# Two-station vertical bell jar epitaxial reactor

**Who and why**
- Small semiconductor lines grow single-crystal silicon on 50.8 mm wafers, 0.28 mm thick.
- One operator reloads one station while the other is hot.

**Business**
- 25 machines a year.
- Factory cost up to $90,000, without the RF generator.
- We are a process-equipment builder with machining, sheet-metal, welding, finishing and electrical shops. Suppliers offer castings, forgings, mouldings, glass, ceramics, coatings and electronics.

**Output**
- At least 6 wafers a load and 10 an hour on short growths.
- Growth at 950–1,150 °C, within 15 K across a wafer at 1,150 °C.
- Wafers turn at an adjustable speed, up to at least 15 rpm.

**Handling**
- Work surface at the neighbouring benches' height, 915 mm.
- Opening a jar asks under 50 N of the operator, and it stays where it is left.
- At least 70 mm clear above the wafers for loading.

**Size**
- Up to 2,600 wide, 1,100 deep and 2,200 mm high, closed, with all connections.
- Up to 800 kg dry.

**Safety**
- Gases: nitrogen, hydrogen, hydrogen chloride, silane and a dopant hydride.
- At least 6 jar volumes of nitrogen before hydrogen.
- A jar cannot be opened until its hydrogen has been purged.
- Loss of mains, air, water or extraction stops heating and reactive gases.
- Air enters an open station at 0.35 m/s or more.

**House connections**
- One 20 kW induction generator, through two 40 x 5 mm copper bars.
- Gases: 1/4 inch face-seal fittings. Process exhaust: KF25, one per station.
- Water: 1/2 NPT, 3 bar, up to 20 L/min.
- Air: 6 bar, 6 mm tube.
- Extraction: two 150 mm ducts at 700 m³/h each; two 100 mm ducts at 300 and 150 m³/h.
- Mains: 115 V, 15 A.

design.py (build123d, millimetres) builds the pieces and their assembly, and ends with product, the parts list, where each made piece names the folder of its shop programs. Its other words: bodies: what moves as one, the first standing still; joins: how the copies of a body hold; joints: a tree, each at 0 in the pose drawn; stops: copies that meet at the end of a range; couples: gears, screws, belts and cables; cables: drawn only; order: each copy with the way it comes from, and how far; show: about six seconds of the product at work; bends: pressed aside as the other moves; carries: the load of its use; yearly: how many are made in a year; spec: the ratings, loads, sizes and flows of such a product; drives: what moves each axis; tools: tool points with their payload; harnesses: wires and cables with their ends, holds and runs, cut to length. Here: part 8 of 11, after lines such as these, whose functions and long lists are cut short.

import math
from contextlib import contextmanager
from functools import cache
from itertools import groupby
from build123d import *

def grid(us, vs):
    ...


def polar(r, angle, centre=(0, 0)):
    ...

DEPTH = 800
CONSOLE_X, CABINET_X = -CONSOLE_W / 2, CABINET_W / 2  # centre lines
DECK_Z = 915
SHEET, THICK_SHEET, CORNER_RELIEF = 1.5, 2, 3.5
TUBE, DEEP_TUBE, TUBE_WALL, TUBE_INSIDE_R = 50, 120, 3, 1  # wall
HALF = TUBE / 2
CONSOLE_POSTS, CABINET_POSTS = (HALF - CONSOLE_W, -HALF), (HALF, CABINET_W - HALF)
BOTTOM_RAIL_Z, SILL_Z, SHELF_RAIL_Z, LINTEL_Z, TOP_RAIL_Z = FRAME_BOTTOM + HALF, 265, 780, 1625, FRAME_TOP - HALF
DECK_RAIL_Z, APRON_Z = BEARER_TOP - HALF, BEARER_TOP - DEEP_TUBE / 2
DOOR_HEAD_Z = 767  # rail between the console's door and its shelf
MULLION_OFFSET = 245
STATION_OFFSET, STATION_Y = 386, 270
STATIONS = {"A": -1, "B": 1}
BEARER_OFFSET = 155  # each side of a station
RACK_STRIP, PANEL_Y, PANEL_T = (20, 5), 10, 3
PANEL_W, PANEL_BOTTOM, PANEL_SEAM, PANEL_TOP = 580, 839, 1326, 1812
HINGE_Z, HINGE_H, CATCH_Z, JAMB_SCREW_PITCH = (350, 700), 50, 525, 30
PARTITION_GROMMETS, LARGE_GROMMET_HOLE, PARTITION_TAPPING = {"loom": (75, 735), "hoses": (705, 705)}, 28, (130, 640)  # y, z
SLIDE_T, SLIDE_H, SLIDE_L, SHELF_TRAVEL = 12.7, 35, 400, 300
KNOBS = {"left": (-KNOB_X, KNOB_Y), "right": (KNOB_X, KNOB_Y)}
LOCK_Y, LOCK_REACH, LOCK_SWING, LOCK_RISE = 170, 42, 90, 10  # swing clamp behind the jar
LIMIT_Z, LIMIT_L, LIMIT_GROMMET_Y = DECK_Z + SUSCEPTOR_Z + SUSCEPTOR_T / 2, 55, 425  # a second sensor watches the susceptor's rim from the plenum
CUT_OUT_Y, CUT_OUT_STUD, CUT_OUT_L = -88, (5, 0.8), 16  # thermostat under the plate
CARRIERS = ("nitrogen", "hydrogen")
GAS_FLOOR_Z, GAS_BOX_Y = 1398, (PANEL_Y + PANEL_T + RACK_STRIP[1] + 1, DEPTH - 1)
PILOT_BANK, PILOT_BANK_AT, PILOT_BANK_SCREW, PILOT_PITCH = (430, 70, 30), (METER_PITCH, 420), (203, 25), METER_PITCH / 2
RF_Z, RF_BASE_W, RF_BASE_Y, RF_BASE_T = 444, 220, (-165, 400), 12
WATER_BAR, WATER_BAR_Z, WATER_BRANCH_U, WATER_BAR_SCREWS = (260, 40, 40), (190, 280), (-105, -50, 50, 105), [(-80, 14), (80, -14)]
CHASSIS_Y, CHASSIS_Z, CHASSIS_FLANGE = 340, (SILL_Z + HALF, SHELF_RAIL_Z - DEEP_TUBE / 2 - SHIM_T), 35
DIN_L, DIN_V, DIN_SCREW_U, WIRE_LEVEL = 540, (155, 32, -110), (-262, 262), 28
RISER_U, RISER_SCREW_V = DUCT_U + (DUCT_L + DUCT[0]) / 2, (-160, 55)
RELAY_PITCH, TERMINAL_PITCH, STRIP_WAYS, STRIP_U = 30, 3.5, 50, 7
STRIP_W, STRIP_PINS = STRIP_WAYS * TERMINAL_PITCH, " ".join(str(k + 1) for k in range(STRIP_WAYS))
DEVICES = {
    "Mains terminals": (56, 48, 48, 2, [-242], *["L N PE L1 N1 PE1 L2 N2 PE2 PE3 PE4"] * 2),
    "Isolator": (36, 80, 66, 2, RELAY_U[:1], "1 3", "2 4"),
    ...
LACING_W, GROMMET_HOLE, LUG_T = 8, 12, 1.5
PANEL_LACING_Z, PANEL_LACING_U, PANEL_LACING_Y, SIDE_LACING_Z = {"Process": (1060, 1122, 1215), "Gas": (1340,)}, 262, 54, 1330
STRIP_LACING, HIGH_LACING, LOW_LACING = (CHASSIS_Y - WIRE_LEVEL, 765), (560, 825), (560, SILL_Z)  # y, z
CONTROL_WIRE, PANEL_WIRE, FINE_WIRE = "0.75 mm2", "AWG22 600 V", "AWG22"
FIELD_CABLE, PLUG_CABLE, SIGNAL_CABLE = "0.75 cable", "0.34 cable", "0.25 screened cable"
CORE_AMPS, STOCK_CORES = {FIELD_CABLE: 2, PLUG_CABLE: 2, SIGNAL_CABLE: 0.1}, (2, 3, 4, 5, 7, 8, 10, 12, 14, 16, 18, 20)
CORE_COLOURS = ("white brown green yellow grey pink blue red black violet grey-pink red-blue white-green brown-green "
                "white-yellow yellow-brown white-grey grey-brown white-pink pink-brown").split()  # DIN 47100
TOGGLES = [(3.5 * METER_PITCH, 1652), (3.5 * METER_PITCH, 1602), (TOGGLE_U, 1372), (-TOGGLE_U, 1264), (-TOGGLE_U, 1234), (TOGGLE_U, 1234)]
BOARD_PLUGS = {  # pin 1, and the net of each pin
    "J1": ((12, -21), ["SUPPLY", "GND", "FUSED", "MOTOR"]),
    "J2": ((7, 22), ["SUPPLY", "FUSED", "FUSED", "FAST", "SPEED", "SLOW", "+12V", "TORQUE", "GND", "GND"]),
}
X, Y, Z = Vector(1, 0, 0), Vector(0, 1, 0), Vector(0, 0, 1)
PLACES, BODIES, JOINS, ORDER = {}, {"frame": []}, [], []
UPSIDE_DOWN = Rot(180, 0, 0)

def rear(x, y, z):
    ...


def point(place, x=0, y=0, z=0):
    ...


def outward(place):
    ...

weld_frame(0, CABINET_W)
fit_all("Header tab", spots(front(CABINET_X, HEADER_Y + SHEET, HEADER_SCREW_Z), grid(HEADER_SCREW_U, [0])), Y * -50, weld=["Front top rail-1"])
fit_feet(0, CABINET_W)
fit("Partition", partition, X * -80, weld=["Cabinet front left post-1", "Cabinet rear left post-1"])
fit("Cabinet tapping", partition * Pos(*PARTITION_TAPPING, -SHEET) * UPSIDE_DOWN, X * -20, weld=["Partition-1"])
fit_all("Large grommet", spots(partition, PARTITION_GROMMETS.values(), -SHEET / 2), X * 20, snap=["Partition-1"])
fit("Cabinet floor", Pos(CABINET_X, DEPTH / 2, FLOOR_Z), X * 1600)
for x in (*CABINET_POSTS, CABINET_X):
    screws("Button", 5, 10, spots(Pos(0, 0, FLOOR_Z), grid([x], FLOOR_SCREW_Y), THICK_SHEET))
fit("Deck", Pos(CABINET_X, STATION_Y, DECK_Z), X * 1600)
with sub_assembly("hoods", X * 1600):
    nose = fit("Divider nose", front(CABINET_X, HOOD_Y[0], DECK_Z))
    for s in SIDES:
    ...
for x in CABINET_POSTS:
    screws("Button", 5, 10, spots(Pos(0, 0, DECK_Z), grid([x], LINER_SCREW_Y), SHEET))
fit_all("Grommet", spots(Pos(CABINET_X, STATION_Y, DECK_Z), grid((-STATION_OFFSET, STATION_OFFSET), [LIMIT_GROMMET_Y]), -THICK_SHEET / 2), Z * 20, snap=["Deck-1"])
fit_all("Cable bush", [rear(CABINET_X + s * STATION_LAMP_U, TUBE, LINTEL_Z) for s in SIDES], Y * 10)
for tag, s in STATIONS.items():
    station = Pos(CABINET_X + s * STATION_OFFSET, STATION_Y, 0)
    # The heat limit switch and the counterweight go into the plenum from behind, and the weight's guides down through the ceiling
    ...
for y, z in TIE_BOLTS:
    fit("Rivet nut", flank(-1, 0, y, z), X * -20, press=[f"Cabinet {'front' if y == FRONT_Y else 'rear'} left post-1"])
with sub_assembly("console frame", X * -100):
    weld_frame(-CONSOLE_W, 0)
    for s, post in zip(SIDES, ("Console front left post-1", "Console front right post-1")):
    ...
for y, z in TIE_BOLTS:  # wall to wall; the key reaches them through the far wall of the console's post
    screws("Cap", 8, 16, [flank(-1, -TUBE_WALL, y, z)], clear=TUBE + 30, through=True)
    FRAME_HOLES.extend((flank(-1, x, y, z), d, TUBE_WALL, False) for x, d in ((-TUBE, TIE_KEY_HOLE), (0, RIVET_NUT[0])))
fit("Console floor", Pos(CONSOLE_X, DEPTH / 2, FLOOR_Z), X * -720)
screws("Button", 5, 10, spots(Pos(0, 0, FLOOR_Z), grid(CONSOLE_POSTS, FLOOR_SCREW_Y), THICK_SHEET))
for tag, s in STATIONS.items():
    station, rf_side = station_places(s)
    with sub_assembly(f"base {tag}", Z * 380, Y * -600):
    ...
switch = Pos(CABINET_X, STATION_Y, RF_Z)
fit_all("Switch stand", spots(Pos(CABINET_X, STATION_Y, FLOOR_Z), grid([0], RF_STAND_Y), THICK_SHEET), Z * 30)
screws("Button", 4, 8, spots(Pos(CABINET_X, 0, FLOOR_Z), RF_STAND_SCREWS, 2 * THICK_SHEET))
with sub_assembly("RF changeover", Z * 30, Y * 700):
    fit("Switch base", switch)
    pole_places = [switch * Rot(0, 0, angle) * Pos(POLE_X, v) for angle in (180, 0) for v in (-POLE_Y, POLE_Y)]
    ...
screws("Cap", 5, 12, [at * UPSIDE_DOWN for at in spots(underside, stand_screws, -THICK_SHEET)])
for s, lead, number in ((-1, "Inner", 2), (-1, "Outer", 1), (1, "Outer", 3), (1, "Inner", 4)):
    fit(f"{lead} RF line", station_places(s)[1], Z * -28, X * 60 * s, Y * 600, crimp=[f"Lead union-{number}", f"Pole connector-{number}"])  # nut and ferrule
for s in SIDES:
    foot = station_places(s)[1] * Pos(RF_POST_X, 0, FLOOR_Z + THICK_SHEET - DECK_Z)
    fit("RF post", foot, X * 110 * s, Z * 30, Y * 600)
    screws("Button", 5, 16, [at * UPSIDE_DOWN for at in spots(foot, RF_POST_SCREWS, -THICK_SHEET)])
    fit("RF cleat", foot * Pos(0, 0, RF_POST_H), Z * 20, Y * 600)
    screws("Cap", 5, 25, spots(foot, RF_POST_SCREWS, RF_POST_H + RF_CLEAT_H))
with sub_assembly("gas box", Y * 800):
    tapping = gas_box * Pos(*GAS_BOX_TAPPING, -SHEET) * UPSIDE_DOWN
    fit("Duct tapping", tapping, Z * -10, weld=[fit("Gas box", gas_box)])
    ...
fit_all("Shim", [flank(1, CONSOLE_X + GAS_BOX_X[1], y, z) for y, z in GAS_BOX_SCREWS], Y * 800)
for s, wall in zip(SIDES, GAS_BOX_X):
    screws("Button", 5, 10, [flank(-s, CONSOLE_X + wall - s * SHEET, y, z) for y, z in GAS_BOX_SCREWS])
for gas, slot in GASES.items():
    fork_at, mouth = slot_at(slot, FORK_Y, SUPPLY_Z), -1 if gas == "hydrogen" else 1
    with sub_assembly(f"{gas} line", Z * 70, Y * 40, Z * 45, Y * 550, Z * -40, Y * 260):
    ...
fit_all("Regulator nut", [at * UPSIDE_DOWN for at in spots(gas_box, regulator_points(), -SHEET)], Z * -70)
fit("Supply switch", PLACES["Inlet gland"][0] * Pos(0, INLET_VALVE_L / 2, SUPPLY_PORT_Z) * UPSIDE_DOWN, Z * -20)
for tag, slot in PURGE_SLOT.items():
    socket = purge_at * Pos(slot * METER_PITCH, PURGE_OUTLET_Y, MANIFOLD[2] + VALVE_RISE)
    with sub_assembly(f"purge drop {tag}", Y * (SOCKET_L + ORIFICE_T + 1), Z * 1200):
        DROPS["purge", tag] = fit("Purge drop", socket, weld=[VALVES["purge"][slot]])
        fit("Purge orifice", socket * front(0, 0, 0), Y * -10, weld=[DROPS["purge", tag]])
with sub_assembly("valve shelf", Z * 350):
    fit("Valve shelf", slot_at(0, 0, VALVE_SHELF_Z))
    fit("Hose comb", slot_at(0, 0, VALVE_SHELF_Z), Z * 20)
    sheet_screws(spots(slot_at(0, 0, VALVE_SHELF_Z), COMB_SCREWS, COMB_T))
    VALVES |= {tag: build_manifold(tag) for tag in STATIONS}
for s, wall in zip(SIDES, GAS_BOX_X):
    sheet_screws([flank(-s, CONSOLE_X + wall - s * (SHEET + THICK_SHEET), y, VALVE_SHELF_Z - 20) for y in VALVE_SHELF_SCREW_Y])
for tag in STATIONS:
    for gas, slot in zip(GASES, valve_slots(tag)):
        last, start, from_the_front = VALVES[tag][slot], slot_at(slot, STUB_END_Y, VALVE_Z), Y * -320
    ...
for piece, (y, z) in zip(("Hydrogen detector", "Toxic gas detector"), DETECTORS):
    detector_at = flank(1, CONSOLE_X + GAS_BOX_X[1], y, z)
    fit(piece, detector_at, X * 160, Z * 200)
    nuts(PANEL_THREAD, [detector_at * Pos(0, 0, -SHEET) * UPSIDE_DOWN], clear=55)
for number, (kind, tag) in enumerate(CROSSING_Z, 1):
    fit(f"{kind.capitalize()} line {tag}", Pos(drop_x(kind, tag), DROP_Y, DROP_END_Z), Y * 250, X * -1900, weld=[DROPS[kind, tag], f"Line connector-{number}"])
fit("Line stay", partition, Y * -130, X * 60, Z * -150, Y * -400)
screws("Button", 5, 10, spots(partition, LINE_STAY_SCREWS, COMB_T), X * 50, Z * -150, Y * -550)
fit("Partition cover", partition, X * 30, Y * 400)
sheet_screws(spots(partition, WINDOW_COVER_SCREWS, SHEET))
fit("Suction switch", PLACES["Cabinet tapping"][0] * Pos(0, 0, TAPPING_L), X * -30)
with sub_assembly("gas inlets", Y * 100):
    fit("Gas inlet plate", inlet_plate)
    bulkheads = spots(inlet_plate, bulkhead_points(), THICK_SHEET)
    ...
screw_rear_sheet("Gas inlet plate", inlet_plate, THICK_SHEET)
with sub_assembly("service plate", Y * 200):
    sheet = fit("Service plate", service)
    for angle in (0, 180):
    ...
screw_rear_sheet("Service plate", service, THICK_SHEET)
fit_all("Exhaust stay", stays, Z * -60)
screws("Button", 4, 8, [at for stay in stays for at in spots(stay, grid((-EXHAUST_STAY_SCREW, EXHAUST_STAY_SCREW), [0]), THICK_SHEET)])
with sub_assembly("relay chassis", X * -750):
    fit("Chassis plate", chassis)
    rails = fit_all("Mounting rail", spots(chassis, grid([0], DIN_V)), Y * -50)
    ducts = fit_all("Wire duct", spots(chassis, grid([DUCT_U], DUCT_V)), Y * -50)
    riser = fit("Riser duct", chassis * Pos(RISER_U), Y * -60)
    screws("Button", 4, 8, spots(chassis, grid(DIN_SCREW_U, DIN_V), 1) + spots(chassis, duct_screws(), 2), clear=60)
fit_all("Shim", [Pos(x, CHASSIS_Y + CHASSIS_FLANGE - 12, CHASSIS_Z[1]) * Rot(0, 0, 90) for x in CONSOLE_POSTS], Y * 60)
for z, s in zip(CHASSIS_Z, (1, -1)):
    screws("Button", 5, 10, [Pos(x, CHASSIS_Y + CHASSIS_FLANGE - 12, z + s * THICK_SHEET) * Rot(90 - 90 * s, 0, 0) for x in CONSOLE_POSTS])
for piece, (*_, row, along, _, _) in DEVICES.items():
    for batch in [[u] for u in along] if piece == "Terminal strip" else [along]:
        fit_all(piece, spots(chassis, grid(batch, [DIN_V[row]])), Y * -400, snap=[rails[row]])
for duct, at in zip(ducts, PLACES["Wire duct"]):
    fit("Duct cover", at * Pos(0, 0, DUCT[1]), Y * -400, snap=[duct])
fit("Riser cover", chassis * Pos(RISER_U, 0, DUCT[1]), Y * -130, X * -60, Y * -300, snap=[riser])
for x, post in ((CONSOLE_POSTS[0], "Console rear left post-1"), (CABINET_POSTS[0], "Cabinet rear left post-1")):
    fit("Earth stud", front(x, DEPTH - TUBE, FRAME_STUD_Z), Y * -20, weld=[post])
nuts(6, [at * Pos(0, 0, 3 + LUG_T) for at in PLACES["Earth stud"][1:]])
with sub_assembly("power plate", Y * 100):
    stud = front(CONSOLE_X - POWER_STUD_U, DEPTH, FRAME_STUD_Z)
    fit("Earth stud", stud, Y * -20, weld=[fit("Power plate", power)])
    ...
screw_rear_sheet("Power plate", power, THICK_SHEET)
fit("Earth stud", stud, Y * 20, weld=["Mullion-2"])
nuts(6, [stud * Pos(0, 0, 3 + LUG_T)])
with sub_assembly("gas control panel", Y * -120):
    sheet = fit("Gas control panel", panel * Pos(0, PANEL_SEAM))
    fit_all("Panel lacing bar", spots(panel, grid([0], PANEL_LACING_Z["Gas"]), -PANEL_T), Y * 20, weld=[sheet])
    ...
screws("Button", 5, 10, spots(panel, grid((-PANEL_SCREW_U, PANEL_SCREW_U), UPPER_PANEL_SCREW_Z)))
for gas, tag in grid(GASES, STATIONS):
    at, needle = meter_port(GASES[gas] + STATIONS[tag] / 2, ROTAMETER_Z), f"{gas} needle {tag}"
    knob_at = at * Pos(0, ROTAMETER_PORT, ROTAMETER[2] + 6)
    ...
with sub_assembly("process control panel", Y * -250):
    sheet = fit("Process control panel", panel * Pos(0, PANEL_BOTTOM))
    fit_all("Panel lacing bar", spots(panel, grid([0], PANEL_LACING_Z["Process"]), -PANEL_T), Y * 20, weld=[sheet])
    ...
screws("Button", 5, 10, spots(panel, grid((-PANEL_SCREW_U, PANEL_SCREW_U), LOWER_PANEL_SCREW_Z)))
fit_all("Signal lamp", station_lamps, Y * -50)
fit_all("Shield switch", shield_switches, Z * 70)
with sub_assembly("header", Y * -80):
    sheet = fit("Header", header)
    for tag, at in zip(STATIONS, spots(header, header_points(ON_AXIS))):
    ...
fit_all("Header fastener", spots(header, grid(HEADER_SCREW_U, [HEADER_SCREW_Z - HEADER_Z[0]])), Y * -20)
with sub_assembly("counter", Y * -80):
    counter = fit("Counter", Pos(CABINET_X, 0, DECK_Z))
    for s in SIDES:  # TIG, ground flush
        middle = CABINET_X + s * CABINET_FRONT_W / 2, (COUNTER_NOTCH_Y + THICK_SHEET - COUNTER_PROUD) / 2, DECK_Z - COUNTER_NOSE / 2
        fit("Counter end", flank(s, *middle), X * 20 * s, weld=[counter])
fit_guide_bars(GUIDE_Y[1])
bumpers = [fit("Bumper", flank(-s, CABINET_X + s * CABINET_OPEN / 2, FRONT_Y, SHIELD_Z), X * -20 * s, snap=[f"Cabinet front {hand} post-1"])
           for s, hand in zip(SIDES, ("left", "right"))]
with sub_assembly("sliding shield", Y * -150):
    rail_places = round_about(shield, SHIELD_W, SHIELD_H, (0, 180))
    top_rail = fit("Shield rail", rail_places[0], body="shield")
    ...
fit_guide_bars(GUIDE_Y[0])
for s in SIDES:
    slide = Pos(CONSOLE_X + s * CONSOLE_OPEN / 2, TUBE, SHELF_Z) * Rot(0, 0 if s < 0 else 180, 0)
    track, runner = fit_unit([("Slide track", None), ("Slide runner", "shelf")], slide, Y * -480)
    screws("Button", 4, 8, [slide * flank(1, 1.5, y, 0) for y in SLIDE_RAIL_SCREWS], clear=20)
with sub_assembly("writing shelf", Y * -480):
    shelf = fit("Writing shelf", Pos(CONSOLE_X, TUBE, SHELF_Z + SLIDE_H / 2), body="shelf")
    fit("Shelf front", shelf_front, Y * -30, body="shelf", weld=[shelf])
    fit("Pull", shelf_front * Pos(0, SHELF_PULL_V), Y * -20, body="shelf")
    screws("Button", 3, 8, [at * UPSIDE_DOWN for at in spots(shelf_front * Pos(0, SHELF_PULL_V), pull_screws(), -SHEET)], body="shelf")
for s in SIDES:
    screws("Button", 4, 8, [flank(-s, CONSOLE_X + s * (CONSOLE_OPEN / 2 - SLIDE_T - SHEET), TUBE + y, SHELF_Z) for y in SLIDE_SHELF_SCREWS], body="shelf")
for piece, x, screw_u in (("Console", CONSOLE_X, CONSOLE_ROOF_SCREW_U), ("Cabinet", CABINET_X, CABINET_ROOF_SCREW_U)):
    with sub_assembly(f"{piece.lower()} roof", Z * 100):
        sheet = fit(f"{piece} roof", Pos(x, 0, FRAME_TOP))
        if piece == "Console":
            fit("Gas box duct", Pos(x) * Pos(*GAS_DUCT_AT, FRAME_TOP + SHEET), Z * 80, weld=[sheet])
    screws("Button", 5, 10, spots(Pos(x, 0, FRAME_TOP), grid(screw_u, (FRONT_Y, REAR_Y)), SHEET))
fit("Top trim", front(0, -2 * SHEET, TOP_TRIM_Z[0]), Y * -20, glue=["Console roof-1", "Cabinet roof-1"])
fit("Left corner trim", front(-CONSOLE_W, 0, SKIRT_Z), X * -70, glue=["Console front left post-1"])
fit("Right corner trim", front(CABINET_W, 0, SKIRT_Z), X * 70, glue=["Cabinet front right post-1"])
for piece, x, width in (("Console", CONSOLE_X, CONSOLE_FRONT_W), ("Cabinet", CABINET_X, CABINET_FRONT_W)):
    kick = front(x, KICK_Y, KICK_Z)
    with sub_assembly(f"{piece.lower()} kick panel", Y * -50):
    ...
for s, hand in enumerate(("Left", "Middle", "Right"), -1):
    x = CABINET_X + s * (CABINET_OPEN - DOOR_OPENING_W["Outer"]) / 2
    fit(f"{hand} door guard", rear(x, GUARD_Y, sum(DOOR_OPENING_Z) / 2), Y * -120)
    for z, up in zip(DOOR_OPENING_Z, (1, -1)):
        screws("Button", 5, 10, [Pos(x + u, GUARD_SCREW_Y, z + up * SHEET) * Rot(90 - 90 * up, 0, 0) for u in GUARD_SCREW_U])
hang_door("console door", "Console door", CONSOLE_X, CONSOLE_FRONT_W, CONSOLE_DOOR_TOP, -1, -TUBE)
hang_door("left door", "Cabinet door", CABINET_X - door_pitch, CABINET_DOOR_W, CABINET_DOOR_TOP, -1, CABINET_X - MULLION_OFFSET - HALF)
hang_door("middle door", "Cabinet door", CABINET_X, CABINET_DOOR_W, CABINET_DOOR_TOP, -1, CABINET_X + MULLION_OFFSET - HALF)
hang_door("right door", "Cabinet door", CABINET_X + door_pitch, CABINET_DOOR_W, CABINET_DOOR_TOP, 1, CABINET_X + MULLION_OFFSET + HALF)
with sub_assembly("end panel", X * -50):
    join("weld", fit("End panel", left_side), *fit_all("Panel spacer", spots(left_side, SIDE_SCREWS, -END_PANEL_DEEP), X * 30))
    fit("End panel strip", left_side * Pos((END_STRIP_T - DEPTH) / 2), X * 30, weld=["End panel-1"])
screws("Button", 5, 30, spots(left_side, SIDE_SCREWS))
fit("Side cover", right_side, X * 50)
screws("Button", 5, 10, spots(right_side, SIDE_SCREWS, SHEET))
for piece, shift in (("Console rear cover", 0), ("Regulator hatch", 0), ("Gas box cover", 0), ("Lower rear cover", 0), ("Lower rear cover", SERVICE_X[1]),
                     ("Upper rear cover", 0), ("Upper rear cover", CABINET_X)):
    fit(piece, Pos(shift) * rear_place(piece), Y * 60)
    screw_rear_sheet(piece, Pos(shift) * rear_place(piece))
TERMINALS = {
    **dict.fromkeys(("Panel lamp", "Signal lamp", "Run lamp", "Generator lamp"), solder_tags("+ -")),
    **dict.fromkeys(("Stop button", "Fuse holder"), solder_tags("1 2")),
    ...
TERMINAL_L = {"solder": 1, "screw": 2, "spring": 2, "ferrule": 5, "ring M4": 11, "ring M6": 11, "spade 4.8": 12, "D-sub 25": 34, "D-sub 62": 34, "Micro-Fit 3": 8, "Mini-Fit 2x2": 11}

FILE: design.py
# ---- The name in the circuit of each copy, in the order of the copies
ROLES = {
    "Isolator": "Q0", "Breaker": "Q_supply Q_lamps Q_controller Q_24V", "Power supply": "G", "Contactor": "K_power", "Mains terminals": "X0",
    "Horn": "H_horn", "Timer": "T_settle T_purge_A T_grow_A T_last_A T_purge_B T_grow_B T_last_B",
    "Relay": "K_cycle_A K_hydrogen_A K_etch_A K_grow_A K_cycle_B K_hydrogen_B K_etch_B K_grow_B K_hand K_heat K_doors K_water_A K_ready_A K_water_B K_ready_B K_exhaust",
    "Push button": "S_purge_A S_hydrogen_A S_etch_A S_grow_A S_grow_B S_etch_B S_hydrogen_B S_purge_B S_end_A S_end_B S_coil_A S_cool S_coil_B S_on S_off S_heat S_reset",
    "Selector switch": "S_chloride_A S_chloride_B S_dopant_A S_dopant_B S_silane_A S_silane_B S_vent_A S_vent_B",
    "Toggle switch": "S_nitrogen_A S_nitrogen_B S_supplies S_turn_A S_turn_B S_hand", "Stop button": "S_stop",
    "Panel lamp": "H_water_A H_water_B H_doors", "Signal lamp": "H_heat_A H_heat_B", "Meter lamp": "H_ready_A H_ready_B", "Generator lamp": "H_standby H_generating",
    "Trimmer": "R_emissivity_A R_emissivity_B", "Counting dial": "R_time_A R_time_B", "Power control": "R_power",
    "Meter case": "P_A P_B", "Deviation meter": "P_deviation", "Controller case": "N", "Pyrometer": "B_heat_A B_heat_B",
    "Speed control": "R_speed_A R_torque_A R_speed_B R_torque_B", "Run lamp": "H_turn_A H_turn_B", "Fuse holder": "F_A F_B", "Gear motor": "M_A M_B",
    "Suction switch": "B_duct_A B_duct_B B_gas_box B_cabinet", "Door catch": "B_door_0 B_door_1 B_door_2 B_door_3", "Flow switch": "B_plate_B B_coil_B B_coil_A B_plate_A",
    "Shield switch": "B_shield_A B_shield_B", "Lock cylinder": "B_lock_A B_lock_B", "Air slide": "B_changeover",
    "Plate cut-out": "B_cut_out_A B_cut_out_B", "Hydrogen detector": "B_leak", "Air switch": "B_air",
    "Toxic gas detector": "B_toxic", "Supply switch": "B_supply", "Hydrogen switch": "B_hydrogen_A B_hydrogen_B", "Heat limit switch": "B_limit_A B_limit_B",
    "Duct detector": "B_leak_A B_leak_B B_leak_cabinet", "Nitrogen switch": "B_nitrogen_A B_nitrogen_B", "Jar switch": "B_jar_A B_jar_B",
    "Seat switch": "B_left_A B_right_A B_left_B B_right_B", "RF duct switch": "B_rf_duct",
    "Pilot valve bank": "Y", "Generator socket": "X_generator", "Mains inlet": "X_mains", "Hood lamp": "E_1 E_2 E_3 E_4", "Earth stud": "PE_duct PE_console PE_cabinet PE_plate PE_slide",
}

# ---- The circuit. Each net: its amps and its terminals. Relays: A coil, 11 to 41 common, 14 to 44 make, 42 break. Selectors: 1 auto, 2 common, 3 hand
MAINS_NETS = {
    "L": (5, "X0.L Q0.1"), "N": (5, "X0.N Q0.3"), "PE": (0, "X0.PE G.PE"),  # the earth terminals are bonded by their rail
    "L isolated": (5, "Q0.2 Q_supply.1 Q_lamps.1 Q_controller.1"), "N isolated": (5, "Q0.4 G.N X0.N1 X0.N2"),
    "L supply": (1.5, "Q_supply.2 G.L"), "L lamps": (0.8, "Q_lamps.2 X0.L1"), "L controller": (0.2, "Q_controller.2 X0.L2"),
}
NETS = {
    "+24V raw": (3.2, "G.+ Q_24V.1"),
    "+24V": (3.2, "Q_24V.2 K_power.1 S_stop.1 S_off.+"),
    "stop": (0.2, "S_stop.2 S_off.C"), "power hold": (0.2, "S_off.NC S_on.C K_power.3"), "power": (0.2, "S_on.NO S_on.+ K_power.4 K_power.A1"),
    "+24V switched": (3, "K_power.2 K_exhaust.11 K_exhaust.41 K_heat.41 S_hand.1 B_door_0.1 B_cabinet.1 B_leak_cabinet.+ B_leak.+ B_toxic.+ B_plate_A.1"),
    "0V": (3.2, "G.- Y.25 N.COM H_horn.- B_leak.- B_toxic.- B_leak_cabinet.- "
           + " ".join([f"{role}.A2" for piece in ("Contactor", "Relay", "Timer") for role in ROLES[piece].split()]
                      + [f"{role}.-" for piece in ("Push button", "Panel lamp", "Signal lamp", "Meter lamp", "Meter case", "Pyrometer") for role in ROLES[piece].split()])),
    **{f"door {k}": (0.1, f"B_door_{k}.2 B_door_{k + 1}.1") for k in range(3)},
    "door 3": (0.1, "B_door_3.2 B_rf_duct.1"), "doors": (0.1, "B_rf_duct.2 K_doors.A1 H_doors.+"),
    "cabinet drawn": (0.1, "B_cabinet.2 B_leak_cabinet.1"), "cabinet tight": (0.1, "B_leak_cabinet.2 B_gas_box.1"),
    "suction 1": (0.1, "B_gas_box.2 B_supply.1"), "nitrogen supply": (0.1, "B_supply.2 B_air.1"), "air": (0.1, "B_air.2 B_toxic.1"), "clean": (0.1, "B_toxic.2 B_leak.1"),
    "tight": (0.1, "B_leak.2 B_leak_A.1"), "suction 2": (0.1, "B_duct_A.2 B_leak_B.1"),
    # K_exhaust holds itself: after a trip the gases stay off and the horn sounds until the cause is gone and the reset button is pressed
    "exhaust": (0.1, "B_duct_B.2 S_reset.C K_exhaust.21"), "safe": (0.1, "S_reset.NO S_reset.+ K_exhaust.24 K_exhaust.A1"), "alarm": (0.1, "K_exhaust.42 H_horn.+"),
    "gas permit": (0.8, "K_exhaust.14 K_water_A.21 K_water_B.21 S_supplies.1"),
    "supplies": (0.1, "S_supplies.2 Y.23"),  # the inlet valves shut on a stop, a leak, or loss of suction, nitrogen, air or mains
    "plate flow": (0.2, "B_plate_A.2 B_plate_B.1"), "bars cooled": (0.2, "B_plate_B.2 B_coil_A.1 B_coil_B.1"),
    "heat permit": (0.4, "K_hydrogen_A.24 K_hydrogen_B.24 K_doors.11"), "guarded": (0.4, "K_doors.14 S_cool.C K_heat.31"), "heat hold": (0.1, "S_cool.NC S_heat.C K_heat.11"),
    "heat": (0.1, "S_heat.NO S_heat.+ K_heat.14 K_heat.A1"), "heating": (0.3, "K_heat.34 K_ready_A.21 K_ready_B.21"),
    # A growth starts with half a minute to vent; its own time counts from then
    "growing": (0.1, "K_grow_A.24 K_grow_B.24 T_settle.A1 T_settle.15"), "settling": (0.1, "T_settle.16 K_grow_A.31 K_grow_B.31"), "settled": (0.01, "T_settle.18 T_grow_A.B1 T_grow_B.B1"),
    "cold": (0.1, "K_heat.42 S_cool.+ S_coil_A.C S_coil_B.C"),  # the changeover moves only while RF is off
    "hand": (0.1, "S_hand.2 K_hand.A1"), "temperature": (0.01, "K_ready_A.34 K_ready_B.34 N.IN"),
    "deviation +": (0.01, "N.D+ P_deviation.+"), "deviation -": (0.01, "N.D- P_deviation.-"),
    "auto demand": (0.01, "N.OUT K_hand.42"), "hand demand": (0.01, "R_power.2 K_hand.44"),
    # Stop, doors, shield, water and the heat limit each break the generator's enable twice: by a contact of their own, and by dropping K_heat
    "enable 1": (0.1, "X_generator.1 K_power.5"), "enable 2": (0.1, "K_power.6 K_doors.21"), "enable 3": (0.1, "K_doors.24 K_heat.21"),
    "enable 4": (0.1, "K_heat.24 K_ready_A.41 K_ready_B.41"), "enable 5": (0.1, "K_water_A.14 K_water_B.14 X_generator.2"),
    "standby": (0.1, "X_generator.3 H_standby.+"), "generating": (0.1, "X_generator.4 H_generating.+"),
    "demand": (0.01, "K_hand.41 X_generator.5"), "reference": (0.01, "X_generator.6 R_power.3"),
    "generator common": (0.1, "X_generator.7 R_power.1 N.RET H_standby.- H_generating.-"),
}
STATION_NETS = {  # @ stands for the station
    "+24V switched": (3, "S_end_@.C S_turn_@.1 B_shield_@.1 B_heat_@.+ B_leak_@.+ B_limit_@.+ B_nitrogen_@.1 K_ready_@.11 K_hydrogen_@.31 K_hydrogen_@.41"),
    "tight @": (0.1, "B_leak_@.2 B_duct_@.1"),
    "cycle hold @": (0.1, "S_end_@.NC S_purge_@.C K_cycle_@.11"), "cycle @": (0.1, "S_purge_@.NO S_purge_@.+ K_cycle_@.14 K_cycle_@.A1"),
    # The lock closes only behind the shield, on a jar that is down and clamped; its valve stays as it is without power
    "shielded @": (0.2, "K_ready_@.14 B_left_@.1"), "left clamped @": (0.2, "B_left_@.2 B_right_@.1"), "clamped @": (0.2, "B_right_@.2 K_cycle_@.31"),
    "lock @": (0.2, "K_cycle_@.34 S_end_@.+ B_lock_@.1"),
    # The end button frees the jar only after ten unbroken minutes of nitrogen with hydrogen and RF off; loss of flow or mains starts them again
    "inert @": (0.1, "K_hydrogen_@.42 T_last_@.A1"), "end @": (0.1, "S_end_@.NO T_last_@.15"), "unlock @": (0.1, "T_last_@.18"),
    "gas permit @": (0.5, "K_water_@.24 K_cycle_@.21"),  # without cooling, the station falls back to nitrogen
    # Hydrogen needs the shield, both hand clamps, the lock and the jar's pressure, then five minutes of nitrogen; if one of them opens, gases and RF drop at once
    "locked @": (0.1, "B_lock_@.2 B_jar_@.1"),
    "sealed @": (0.1, "B_jar_@.2 T_purge_@.A1"), "swept @": (0.01, "B_nitrogen_@.2 K_hydrogen_@.34 T_purge_@.B1 T_last_@.B1"),
    "purging @": (0.5, "K_cycle_@.24 T_purge_@.15"),
    "purged @": (0.5, "T_purge_@.18 S_hydrogen_@.C K_hydrogen_@.11"),
    "hydrogen @": (0.5, "S_hydrogen_@.NO S_hydrogen_@.+ K_hydrogen_@.14 K_hydrogen_@.A1 B_hydrogen_@.1"),
    "carrier @": (0.5, "B_hydrogen_@.2 K_hydrogen_@.21 S_nitrogen_@.1"),  # nitrogen is shut, and RF allowed, only while hydrogen flows
    "heating @": (0.3, "K_ready_@.24 H_heat_@.+ K_grow_@.41 T_grow_@.15 S_chloride_@.3 S_dopant_@.3 S_silane_@.3 S_vent_@.3"),  # no reactant without RF
    "etch hold @": (0.1, "K_grow_@.42 S_etch_@.C K_etch_@.11"), "etch @": (0.1, "S_etch_@.NO S_etch_@.+ K_etch_@.14 K_etch_@.A1 S_chloride_@.1"),
    "grow hold @": (0.2, "T_grow_@.16 S_grow_@.C K_grow_@.11"),
    "grow @": (0.2, "S_grow_@.NO S_grow_@.+ K_grow_@.14 K_grow_@.A1 K_grow_@.21 T_grow_@.A1 S_dopant_@.1 S_silane_@.1"),
    "venting @": (0.1, "K_grow_@.34 S_vent_@.1"),
    "time 1 @": (0.01, "R_time_@.1 T_grow_@.Z1"), "time 2 @": (0.01, "R_time_@.2 T_grow_@.Z2"),
    **{f"{gas} @": (0.1, f"S_{gas}_@.2") for gas in ("nitrogen", "chloride", "dopant", "silane", "vent")},
    "coil @": (0.1, "S_coil_@.NO S_coil_@.+"),
    "flowing @": (0.1, "B_coil_@.2 B_cut_out_@.1"), "plate cool @": (0.1, "B_cut_out_@.2 B_limit_@.1"), "water @": (0.1, "B_limit_@.2 K_water_@.A1 H_water_@.+"),
    "shield @": (0.1, "B_shield_@.2 B_changeover.@1"), "ready @": (0.1, "B_changeover.@2 K_ready_@.A1 H_ready_@.+"),
    "enable @": (0.1, "K_ready_@.44 K_water_@.11"),
    "meter @": (0.01, "B_heat_@.METER P_@.+"), "signal @": (0.01, "B_heat_@.SIGNAL K_ready_@.31"),
    "emissivity @": (0.01, "B_heat_@.EMISSIVITY R_emissivity_@.2"), "0V": (3.2, "R_emissivity_@.1 J1_@.2 B_leak_@.- B_limit_@.-"),
    "turn @": (0.75, "S_turn_@.2 J1_@.1"), "motor + @": (0.7, "J1_@.3 M_@.+"), "motor - @": (0.7, "J1_@.4 M_@.-"),
}
SOLENOIDS = ("nitrogen", "chloride", "dopant", "silane", "hydrogen", "vent", "carrier", "lock", "unlock", "coil")  # the carrier's works the purge valve


def add_to_net(net, amps, terminals):
    NETS[net] = amps, f"{NETS.get(net, (amps, ''))[1]} {terminals}"


for tag, (net, (amps, terminals)) in grid(STATIONS, STATION_NETS.items()):
    add_to_net(net.replace("@", tag), amps, terminals.replace("@", tag))
for pin, (tag, valve) in enumerate(grid(STATIONS, SOLENOIDS), 1):
    add_to_net(f"{valve} {tag}", NETS[f"{valve} {tag}"][0], f"Y.{pin}")


# ---- Looms
HARNESSES, STRIP_NETS, SUPPLY_NETS = [], [], ("+24V switched", "0V")
COPY_OF = {role: (piece, number) for piece, roles in ROLES.items() for number, role in enumerate(roles.split(), 1)}


def rounded(vector):
    return [round(c, 2) + 0.0 for c in vector]


def wire_for(net, size):
    if net in MAINS_NETS:
        return "AWG14 " + {"L": "black", "N": "white", "P": "green-yellow"}[net[0]]
    return f"{size} " + ("red" if net.startswith("+") else "grey" if net == "0V" else "blue")


def along_chassis(net):
    """The mean place of a net's terminals on the relay chassis."""
    devices = [COPY_OF.get(terminal.split(".")[0], ("", 0)) for terminal in NETS[net][1].split()]
    places = [DEVICES[piece][4][number - 1] if piece == "Relay" else RISER_U for piece, number in devices if piece in DEVICES]
    return sum(places) / len(places) if places else RISER_U

class Loom:
    """A harness while it is laid out."""

    def __init__(self, name, after, wire=CONTROL_WIRE, **style):
        self.ends, self.holds, self.runs, self.wires, self.cables, self.leaves = {}, {}, [], [], [], {}
        self.name, self.wire, self.style = name, wire, style
        HARNESSES.append({"name": name, "after": after, "ends": self.ends, "holds": self.holds, "runs": self.runs, "wires": self.wires, "cables": self.cables})

    def end(self, name, copy, by, place, pins=None):
        self.ends[name] = {"by": by, "at": point(place), "out": list(outward(place))} | ({"on": copy} if copy else {})
        if pins and len(pins) > 1:
            self.ends[name]["pins"] = {pin: point(place, *at) for pin, at in pins.items()}
        self.leaves[name] = place.position + outward(place) * TERMINAL_L.get(by, 0), outward(place)
        return name

    def part(self, role):
        piece, number = COPY_OF[role]
        by, place, pins = TERMINALS[piece]
        return self.end(role, f"{piece}-{number}", by, PLACES[piece][number - 1] * place, pins)

    def plug(self, ref, tag, pitch, high):
        """On a speed board."""
        number, ((u, v), nets) = list(STATIONS).index(tag), BOARD_PLUGS[ref]
        self.ends[f"{ref}_{tag}"] = {"board": f"Speed board-{number + 1}", "ref": ref, "out": list(Y)}
        self.leaves[f"{ref}_{tag}"] = Vector(point(PLACES["Speed board"][number], u + pitch * (len(nets) - 1) / 2, v, high)), Y
        return f"{ref}_{tag}"

    def hold(self, at, along, **held):
        """Without a word for what holds it, a loose breakout."""
        name = f"h{len(self.holds) + 1}"
        self.holds[name], self.leaves[name] = {**held, "at": rounded(at), "along": list(along)}, (Vector(at), along)
        return name

    def jacket_end(self, at, along):
        """From here the cores of a cable go on singly."""
        name = f"W{len(self.ends) + 1}"
        self.ends[name], self.leaves[name] = {"by": "strip", "at": rounded(at), "along": list(along)}, (Vector(at), along)
        return name

    def ties(self, copy, along, *places):
        return [self.hold(at, along, tie=copy) for at in places]

    def mounts(self, copy, along, *places):
        """Self-adhesive tie mounts."""
        return [self.hold(at, along, by="glue", on=copy) for at in places]

    def free_length(self, start, points, end, sweep):
        """The way over the points, and what the curves at its two ends add, each over the length `sweep`."""
        (first, leaving), (last, arriving) = self.leaves[start], self.leaves[end]
        legs = [Vector(b) - Vector(a) for a, b in zip([first, *points], [*points, last])]
        turns = [(leg.length, leg.get_angle(way), "out" not in self.ends.get(name, ())) for leg, way, name in ((legs[0], leaving, start), (-legs[-1], arriving, end))]
        curves = sum(min(length, sweep) * math.radians(min(angle, 180 - angle) if either_way else angle) ** 2 / 12 for length, angle, either_way in turns)
        return round(sum(leg.length for leg in legs) + curves + 0.2, 1)

    def run(self, *stops, **style):
        """Ends, holds and points in turn; gives the last."""
        via, last, points, style = [stops[0]], stops[0], [], style or self.style
        for stop_at in stops[1:]:
            if isinstance(stop_at, str):
                via += [self.free_length(last, points, stop_at, 15 if "dressed" in style else 150), *points, stop_at]
                last, points = stop_at, []
            else:
                points.append(rounded(stop_at))
        self.runs.append({"via": via, **style})
        return last

    def chain(self, net, amps, terminals):
        """From terminal to terminal, in the order in which the loom reaches them; none takes more than two wires, in a twin ferrule or on one tag."""
        def name_at(terminal):
            end, pin = terminal.split(".")
            return BOARD_PLUGS[self.ends[end]["ref"]][1][int(pin) - 1] if "board" in self.ends[end] else net

        def rank(terminal):
            return list(self.ends).index(terminal.split(".")[0])

        stops = [list(group) for _, group in groupby(sorted(terminals, key=rank), key=rank)]
        row = [first for first, *_ in stops]
        for first, *others in stops:
            for terminal in others:  # a part's second terminal is reached by way of its neighbour
                gaps = [k for k in range(len(row), -1, -1) if rank(first) not in map(rank, row[max(k - 1, 0):k + 1])]
                row.insert(min(gaps, key=lambda k: abs(k - row.index(first) - 0.5)), terminal)
        self.wires += [[">".join(dict.fromkeys(map(name_at, pair))), *pair, wire_for(net, self.wire), amps] for pair in zip(row, row[1:])]

    def reached(self, ends):
        """The nets on those ends, each with its terminals there."""
        return {net: here for net, (_, terminals) in NETS.items() if (here := [terminal for terminal in terminals.split() if terminal.split(".")[0] in ends])}

    def strip_end(self, ways, side):
        """Neighbouring terminals of one strip, counted along all three."""
        strip, middle = ways[0] // STRIP_WAYS, (ways[0] + ways[-1]) / 2
        place = PLACES["Terminal strip"][0] * Pos((middle + 0.5) * TERMINAL_PITCH - STRIP_W / 2, side * DEVICES["Terminal strip"][1] / 2, WIRE_LEVEL) * Rot(-90 * side, 0, 0)
        return self.end(f"X{ways[0] + 1}", f"Terminal strip-{strip + 1}", "ferrule", place, {str(way + 1): ((way - middle) * TERMINAL_PITCH, 0) for way in ways})

    def pins_of(self, end):
        return {net: here[0].split(".")[1] for net, here in self.reached([end]).items()}

    def cable(self, kind, start, first_pins, end, last_pins):
        """The smallest stock cable that has a core for each net."""
        cores = [[net, first_pins[net], pin, colour, min(CORE_AMPS[kind], NETS[net][0])] for (net, pin), colour in zip(last_pins.items(), CORE_COLOURS)]
        self.cables.append({"kind": f"{min(n for n in STOCK_CORES if n >= len(last_pins))}x{kind}", "from": start, "to": end, "cores": cores})

    def cable_to_strips(self, kind, start, pins):
        """To the next free terminals on the field side of one strip, in the order of their relays. Gives their end."""
        if len(pins) > (left := -len(STRIP_NETS) % STRIP_WAYS):
            STRIP_NETS.extend(["spare"] * left)
        ways = range(len(STRIP_NETS), len(STRIP_NETS) + len(pins))
        STRIP_NETS.extend(sorted(pins, key=along_chassis))
        self.cable(kind, start, pins, end := self.strip_end(ways, 1), {STRIP_NETS[way]: str(way + 1) for way in ways})
        return end

    def connect(self, ends):
        """Wires those ends, and gives their cables' ends on the strips. Each cable brings the supply for the parts that follow its jacket's end,
        and the other nets that come from elsewhere and are first needed there."""
        starts, strips, wired = [k for k, end in enumerate(ends) if self.ends[end].get("by") == "strip"], [], set()
        for first, last in zip(starts, [*starts[1:], len(ends)]):
            nets, pins = self.reached(ends[first:last]), {}
            nets |= {net: here for net, here in self.reached(ends).items() if net in nets and net not in SUPPLY_NETS}
            for net in (net for net in nets if net in SUPPLY_NETS or net not in wired):
                if len(nets[net]) < len(NETS[net][1].split()):
                    pins[net] = str(len(pins) + 1)
                    nets[net].append(f"{ends[first]}.{pins[net]}")
                self.chain(net, min(CORE_AMPS[FIELD_CABLE], NETS[net][0]), nets[net])
                wired.add(net)
            strips.append(self.cable_to_strips(FIELD_CABLE, ends[first], pins))
        return strips

    def wire_to_plug(self, plug, most_amps):
        """Wires all that the loom reaches; a net that goes on elsewhere gets a pin, which from then on stands for its terminals here."""
        pins = []
        for net, here in self.reached(self.ends).items():
            amps, elsewhere = NETS[net][0], [terminal for terminal in NETS[net][1].split() if terminal not in here]
            if elsewhere:
                pins.append(f"{plug}.{len(pins) + 1}")
                NETS[net], here = (amps, " ".join(elsewhere + pins[-1:])), here + pins[-1:]
            self.chain(net, min(most_amps, amps), here)

    def hose(self, kind, start, end):
        self.cables.append({**kind, "from": start, "to": end})


DRESSED, SPRINGY, TIED, WRAPPED = {"dressed": True}, {"cover": "grey sleeve"}, {"cover": "ties"}, {"cover": "spiral"}
LACED, SLEEVED = DRESSED | TIED, DRESSED | SPRINGY
WIRED_AFTER, PIPED_AFTER = "Header fastener-3", "Purge line B-1"
GROMMETS = {sheet: [at.position for at in PLACES["Grommet"][2 * k:2 * k + 2]] for k, sheet in enumerate(("deck", "reflector", "gas box"))}
SHELF_RAIL_TOP, BEHIND_SHELF = SHELF_RAIL_Z + DEEP_TUBE / 2, TUBE + SLIDE_L + 50


def lace_along(loom, start, bar, x, y, z, pitch, lead, ends):
    """Ties along a lacing bar from x on. Gives each end with the tie at which it branches off, `lead` or more before it."""
    def station(end):
        return max(0, math.floor((loom.leaves[end][0].X - x - math.copysign(lead, pitch)) / pitch))

    for k, group in groupby(sorted(ends, key=station), key=station):
        start = [loom.run(*start, *loom.ties(bar, X, (x + k * pitch, y, z)))]
        yield from grid(start, list(group))


def down_to_strips(loom, side, start, r, ends, **style):
    """From a front post, back along the shelf rail, round behind the writing shelf and forward under it. r: the bundle's radius. Gives the rail's last mount."""
    x, (y, z) = CONSOLE_POSTS[side > 0], STRIP_LACING
    high, low, inside = SHELF_RAIL_TOP + r, z - LACING_W / 2 - 0.75 * r, x - side * (HALF + 22)
    last = loom.run(start, *loom.mounts(f"Shelf rail-{1 + (side > 0)}", Y, *((x, v, high) for v in (150, 260, 370))), **style)
    loop = [(inside, *polar((high - low) / 2, a, (BEHIND_SHELF - 35, (high + low) / 2))) for a in (90, 45, 0, -45, -90)]
    fork = loom.run(last, *loop, loom.hold((inside, y + 100, low), -Y))
    near = [loom.run(fork, end) for end in ends if abs(loom.leaves[end][0].X - inside) < 135]
    for tie, end in lace_along(loom, [fork], "Lacing bar-1", inside - side * 65, y, low, -side * 60, 100, [end for end in ends if end not in near]):
        loom.run(tie, end)
    return last


def sensor_leads(loom, name, after, roles, grommet, rise, drop, way, by):
    """Sensors' own leads go down through a grommet and end in a plug that points that way. Gives its mate, on the loom."""
    leads, plug = Loom(f"{name} leads", after, FINE_WIRE, **DRESSED), "X" + roles[0][1:]
    mouth = Plane(grommet - Z * drop + way * 60, Y, way).location
    for one, other, place in ((leads, loom, mouth * UPSIDE_DOWN), (loom, leads, mouth)):
        one.ends[one.end(plug, None, by, place)]["mates"] = f"{other.name}.{plug}"
    leads.ends[plug]["fitted_in_place"] = True  # the crimped contacts are threaded first
    start = [plug, grommet - Z * drop, grommet, grommet + Z * rise]
    if len(roles) > 1:
        start = [leads.run(*start[:-1], leads.hold(start[-1], Z), **SLEEVED)]
    for end in map(leads.part, roles):
        leads.run(*start, leads.leaves[end][0] + leads.leaves[end][1] * 30, end)
    leads.wire_to_plug(plug, 0.5)
    return plug


PANEL_TRUNK_X = CONSOLE_X - PANEL_LACING_U + 7
PANEL_PLUGS = {"Process": ("D-sub 62", rear(PANEL_TRUNK_X, 190, 1170)), "Gas": ("D-sub 25", rear(PANEL_TRUNK_X, 150, 1340))}


def bench_loom(name, after):
    """A control panel is wired on the bench, and ends in one plug."""
    def place(role):
        return PLACES[COPY_OF[role][0]][COPY_OF[role][1] - 1].position

    def row(role):
        return min(PANEL_LACING_Z[name], key=lambda z: abs(z - place(role).Z))

    loom, sheet, x, y = Loom(f"{name} panel loom", after, PANEL_WIRE, **DRESSED, **WRAPPED), f"{name} control panel-1", PANEL_TRUNK_X, PANEL_LACING_Y + LACING_W / 2 + 6
    roles = [role for role in COPY_OF if place(role).X < 0 and place(role).Y <= PANEL_Y and (place(role).Z > PANEL_SEAM) == (name == "Gas")]
    by, mouth = PANEL_PLUGS[name]
    plug = loom.end(f"X_{name.lower()}", None, by, mouth * UPSIDE_DOWN)
    loom.ends[plug] |= {"mates": f"Console loom.{plug}", "row": list(Z)}
    fork = loom.run(plug, loom.hold(loom.leaves[plug][0] - Y * 30, -Y)) if name == "Process" else plug
    low = sorted((role for role in roles if place(role).Z < GAS_FLOOR_Z), key=lambda role: (row(role), place(role).X))
    for z, group in groupby(low, key=row):
        number = 1 + [round(at.position.Z) for at in PLACES["Panel lacing bar"]].index(z)
        ends = [loom.part(role) for role in group]
        outermost = [loom.run(fork, (at.X, y + 15, at.Z), end, **DRESSED) for end in ends if (at := loom.leaves[end][0]).X < x + 35]
        for tie, end in lace_along(loom, [fork, (x, y + 22, z)], f"Panel lacing bar-{number}", x + 35, y, z, 80, 18, [end for end in ends if end not in outermost]):
            at, out = loom.leaves[end]
            behind = max(y, at.Y + 20)
            loom.run(tie, *([(at.X, behind, z), at + out * 20 + Z * 20] if z - at.Z > 35 else [(at.X, behind, at.Z)]), end, **DRESSED)
    if high := [loom.part(role) for role in roles if role not in low]:  # up the panel's back, through the notch in the gas box's floor
        u, back = CONSOLE_X + TOGGLES[0][0], PANEL_Y + PANEL_T + 3.5
        tie = min(loom.holds, key=lambda hold: abs(loom.leaves[hold][0].X + 50 - u))
        way = (u - PILOT_PITCH, y, z + 18), (u - PILOT_PITCH, back + 12, z + 46), (u, back, z + 47)
        last = loom.run(tie, *way, *loom.mounts(sheet, Z, *((u, back, GAS_FLOOR_Z + v) for v in (12, 160))), **SLEEVED)
        for k, end in enumerate(high):
            loom.run(last, loom.leaves[end][0] + Vector(0, 25 - 10 * k, 50 * k - 65), end, **DRESSED)
    loom.wire_to_plug(plug, 2)


def console_loom():
    """Cables from the panels' plugs, the gas flow switches and the pilot valves to the strips. Each panel's plug hangs in a loop that lets it come forward."""
    loom, x = Loom("Console loom", WIRED_AFTER, **TIED), CONSOLE_POSTS[0] - 5
    process, gas = (loom.end(f"X_{name.lower()}", None, *plug) for name, plug in PANEL_PLUGS.items())
    for name, plug in zip(PANEL_PLUGS, (process, gas)):
        loom.ends[plug] |= {"mates": f"{name} panel loom.{plug}", "row": list(Z)}
    posts = loom.mounts("Console front left post-1", Z, *((x, TUBE + 11, z) for z in (940, 1050, 1160, 1290)))
    near, far = (sensor_leads(loom, f"{name.capitalize()} switch", "Toxic gas detector-1", ROLES[f"{name.capitalize()} switch"].split(), grommet, 160, 24, -X, by)
                 for name, grommet, by in zip(CARRIERS, GROMMETS["gas box"], ("Micro-Fit 3", "Mini-Fit 2x2")))
    (near_at, _), (far_at, _), (bank_at, _) = (loom.leaves[end] for end in (near, far, loom.part("Y")))
    loom.ends["Y"]["row"], under = list(X), GAS_FLOOR_Z - SHEET - 8
    first, second = loom.mounts("Gas box-1", X, *((u, far_at.Y + 45, under) for u in (near_at.X + 20, far_at.X - 130)))
    loom.run(loom.run(*posts, **WRAPPED), near)  # the wrap keeps the cables from chafing on the post
    loom.run(posts[-1], (x + 25, far_at.Y + 25, far_at.Z - 10), first, second, far)
    loom.run(second, *loom.mounts("Gas box-1", Y, (bank_at.X, bank_at.Y - 110, under)), "Y")
    loom.run(gas, (PANEL_TRUNK_X - 5, 235, 1330), (x + 40, 255, 1285), (x + 20, 215, 1245), (x + 5, 100, 1225), posts[2])
    pins = {end: loom.pins_of(end) for end in (gas, process, near, far, "Y")}
    direct = [net for net in pins[gas] if net in pins["Y"] and len(NETS[net][1].split()) == 2]  # from the selectors straight to their valves
    loom.cable(PLUG_CABLE, gas, {net: pins[gas].pop(net) for net in direct}, "Y", {net: pins["Y"].pop(net) for net in direct})
    nets = sorted(pins[process], key=along_chassis)
    left, middle, right = ((process, {net: pins[process][net] for net in nets[k * len(nets) // 3:(k + 1) * len(nets) // 3]}) for k in range(3))
    cables = left, *((end, pins[end]) for end in (far, gas, "Y", near)), middle, right
    rail = down_to_strips(loom, -1, posts[0], 11, [loom.cable_to_strips(PLUG_CABLE, *cable) for cable in cables], **WRAPPED)
    loom.run(process, (PANEL_TRUNK_X, 300, 1160), (x + 45, 340, 1090), (x + 15, 270, 980), (x + 5, 275, 890), rail)


def generator_cable():
    loom, (y, z), (low_y, low_z), r = Loom("Generator cable", WIRED_AFTER), STRIP_LACING, LOW_LACING, LACING_W / 2 + 3.3
    strip = loom.cable_to_strips(SIGNAL_CABLE, loom.part("X_generator"), loom.pins_of("X_generator"))
    x = loom.leaves[strip][0].X
    loom.run(strip, (x + 10, y, z - 30), *loom.ties("Lacing bar-1", X, (x + 60, y, z - r)), (x + 125, y + 55, z - 12), (x + 135, y + 115, z - 85),
             *loom.mounts("Chassis plate-1", -Z, (x + 135, CHASSIS_Y + 5.5, 500)), (x + 150, y + 110, low_z + 80), (x + 125, low_y - 25, low_z + 15),
             *loom.ties("Lacing bar-3", -X, (x + 60, low_y, low_z + r)), (x, low_y + 45, low_z + r), "X_generator")


def cabinet_loom():
    """The trunk carries a cable for each station and a screened one for each pyrometer, and lies free between its mounts."""
    def to_catch(start, number):
        catch = loom.part(f"B_door_{number}")
        loom.run(start, loom.leaves[catch][0] + Y * 45, catch)

    loom, y, z, under = Loom("Cabinet loom", WIRED_AFTER, **SLEEVED), TUBE + 10, APRON_Z - 45, DECK_RAIL_Z - HALF - 6.5
    root = loom.hold((CONSOLE_X + 85, CHASSIS_Y - 110, DOOR_HEAD_Z - 25), -Y)
    trunk = loom.run(root, *loom.mounts("Console cross rail-3", X, (-160, y, DOOR_HEAD_Z - 15)), loom.jacket_end((-45, y, CHASSIS_Z[1] - 15), X),
                     *loom.mounts("Console front right post-1", X, (-20, y, CHASSIS_Z[1] - 15)), **SPRINGY)
    to_catch(loom.run(trunk, (-HALF, y, CATCH_Z + 150), *loom.mounts("Console front right post-1", -Z, (-HALF, TUBE + 2.5, CATCH_Z + 70))), 0)
    loom.run(trunk, loom.leaves[loom.part("B_cabinet")][0] + Vector(-30, -20, 15), "B_cabinet")
    trunk = loom.run(trunk, (TUBE, *PARTITION_GROMMETS["loom"]), *loom.mounts("Apron rail-1", X, (200, y, z), (310, y, z)), **SPRINGY)
    forks = {}
    for number, (tag, s) in enumerate(STATIONS.items(), 1):
        mullion, bearer = CABINET_X + s * MULLION_OFFSET, CABINET_X + s * (STATION_OFFSET - BEARER_OFFSET)
        between = [*loom.mounts("Apron rail-1", X, (CABINET_X - 170, y, z), (CABINET_X, y, z)), loom.jacket_end((mullion - 115, y, z), X)] if s > 0 else []
        trunk = loom.run(trunk, *between, *loom.mounts("Apron rail-1", X, (mullion - 85, y, z)), **SPRINGY)
        low = loom.run(trunk, *loom.mounts(f"Mullion-{number}", -Z, (mullion, TUBE + 3, z - 70), (mullion, TUBE + 3, CATCH_Z + 70)))
        for k in (1,) if s < 0 else (2, 3):
            to_catch(low, k)
        loom.run(low, (mullion + s * 30, 90, CATCH_Z - 10), (mullion + s * 120, 200, CATCH_Z - 10), loom.part(f"M_{tag}"))
        near, forks[tag], far = loom.mounts(f"Station bearer-{number + 1}", Y, *((bearer, v, under) for v in (140, STATION_Y - 20, STATION_Y + LOCK_Y - 40)))
        loom.run(loom.run(trunk, near, forks[tag], **SPRINGY), far, (bearer + s * 110, STATION_Y + LOCK_Y + 15, under - 75), loom.part(f"B_lock_{tag}"))
        back, grommet = loom.run(far, *loom.mounts(f"Station bearer-{number + 1}", Y, (bearer, 640, under))), GROMMETS["deck"][number - 1]
        limit = sensor_leads(loom, f"Heat limit {tag}", f"@counterweight {tag}", [f"B_limit_{tag}"], grommet, LIMIT_Z - DECK_Z, grommet.Z - under + 5, X * -s, "Mini-Fit 2x2")
        loom.run(back, (bearer + s * 20, grommet.Y, under - 5), limit)
        loom.run(near, (bearer + s * 40, 140, under - 10), (bearer + s * 140, STATION_Y + CUT_OUT_Y, under - 5), loom.part(f"B_cut_out_{tag}"))
        for end in (loom.part(f"B_{kind}_{tag}") for kind in (*KNOBS, "jar")):
            at, out = loom.leaves[end]
            loom.run(near, (bearer + s * 30, 140 if out == -Z else 160, under - 30), at + out * 40, end)
    edge = Vector(point(switch, RF_BASE_W / 2 + 2.5, -90, -RF_BASE_T / 2))
    loom.run(low, (mullion - 10, 100, RF_Z), *loom.mounts("Switch base-1", Y, edge), edge + Vector(5, 85, 20), loom.part("B_changeover"))
    down = loom.mounts("Service plate-1", -Z, *((CABINET_X + 170, DEPTH - 3, v) for v in (720, 560, 400)))
    along = loom.mounts("Service plate-1", -X, *((CABINET_X + u + 35, DEPTH - 3, 355) for u in WATER_BRANCH_U[::-1]))
    loom.run(back, *down, *along)
    loom.run(back, loom.leaves[loom.part("B_leak_cabinet")][0] + X * 30, "B_leak_cabinet")
    loom.run(down[1], loom.leaves[loom.part("B_rf_duct")][0] - Y * 25, "B_rf_duct")
    for mount, role in zip(along, ROLES["Flow switch"].split()):
        loom.run(mount, *([loom.leaves[mount][0] + Vector(20, -20, 0)] if mount == along[0] else []), loom.part(role))
    switches, strips = list(loom.ends), []
    for tag, s in STATIONS.items():
        at = loom.leaves[loom.part(f"B_heat_{tag}")][0]
        loom.run(forks[tag], at + Vector(-s * 120, 0, -15), at + Vector(-s * 45, 0, -60), f"B_heat_{tag}", **SPRINGY)
        strips.append(loom.cable_to_strips(SIGNAL_CABLE, f"B_heat_{tag}", loom.pins_of(f"B_heat_{tag}")))
    for end in strips + loom.connect(switches):
        loom.run(end, root, **SPRINGY)
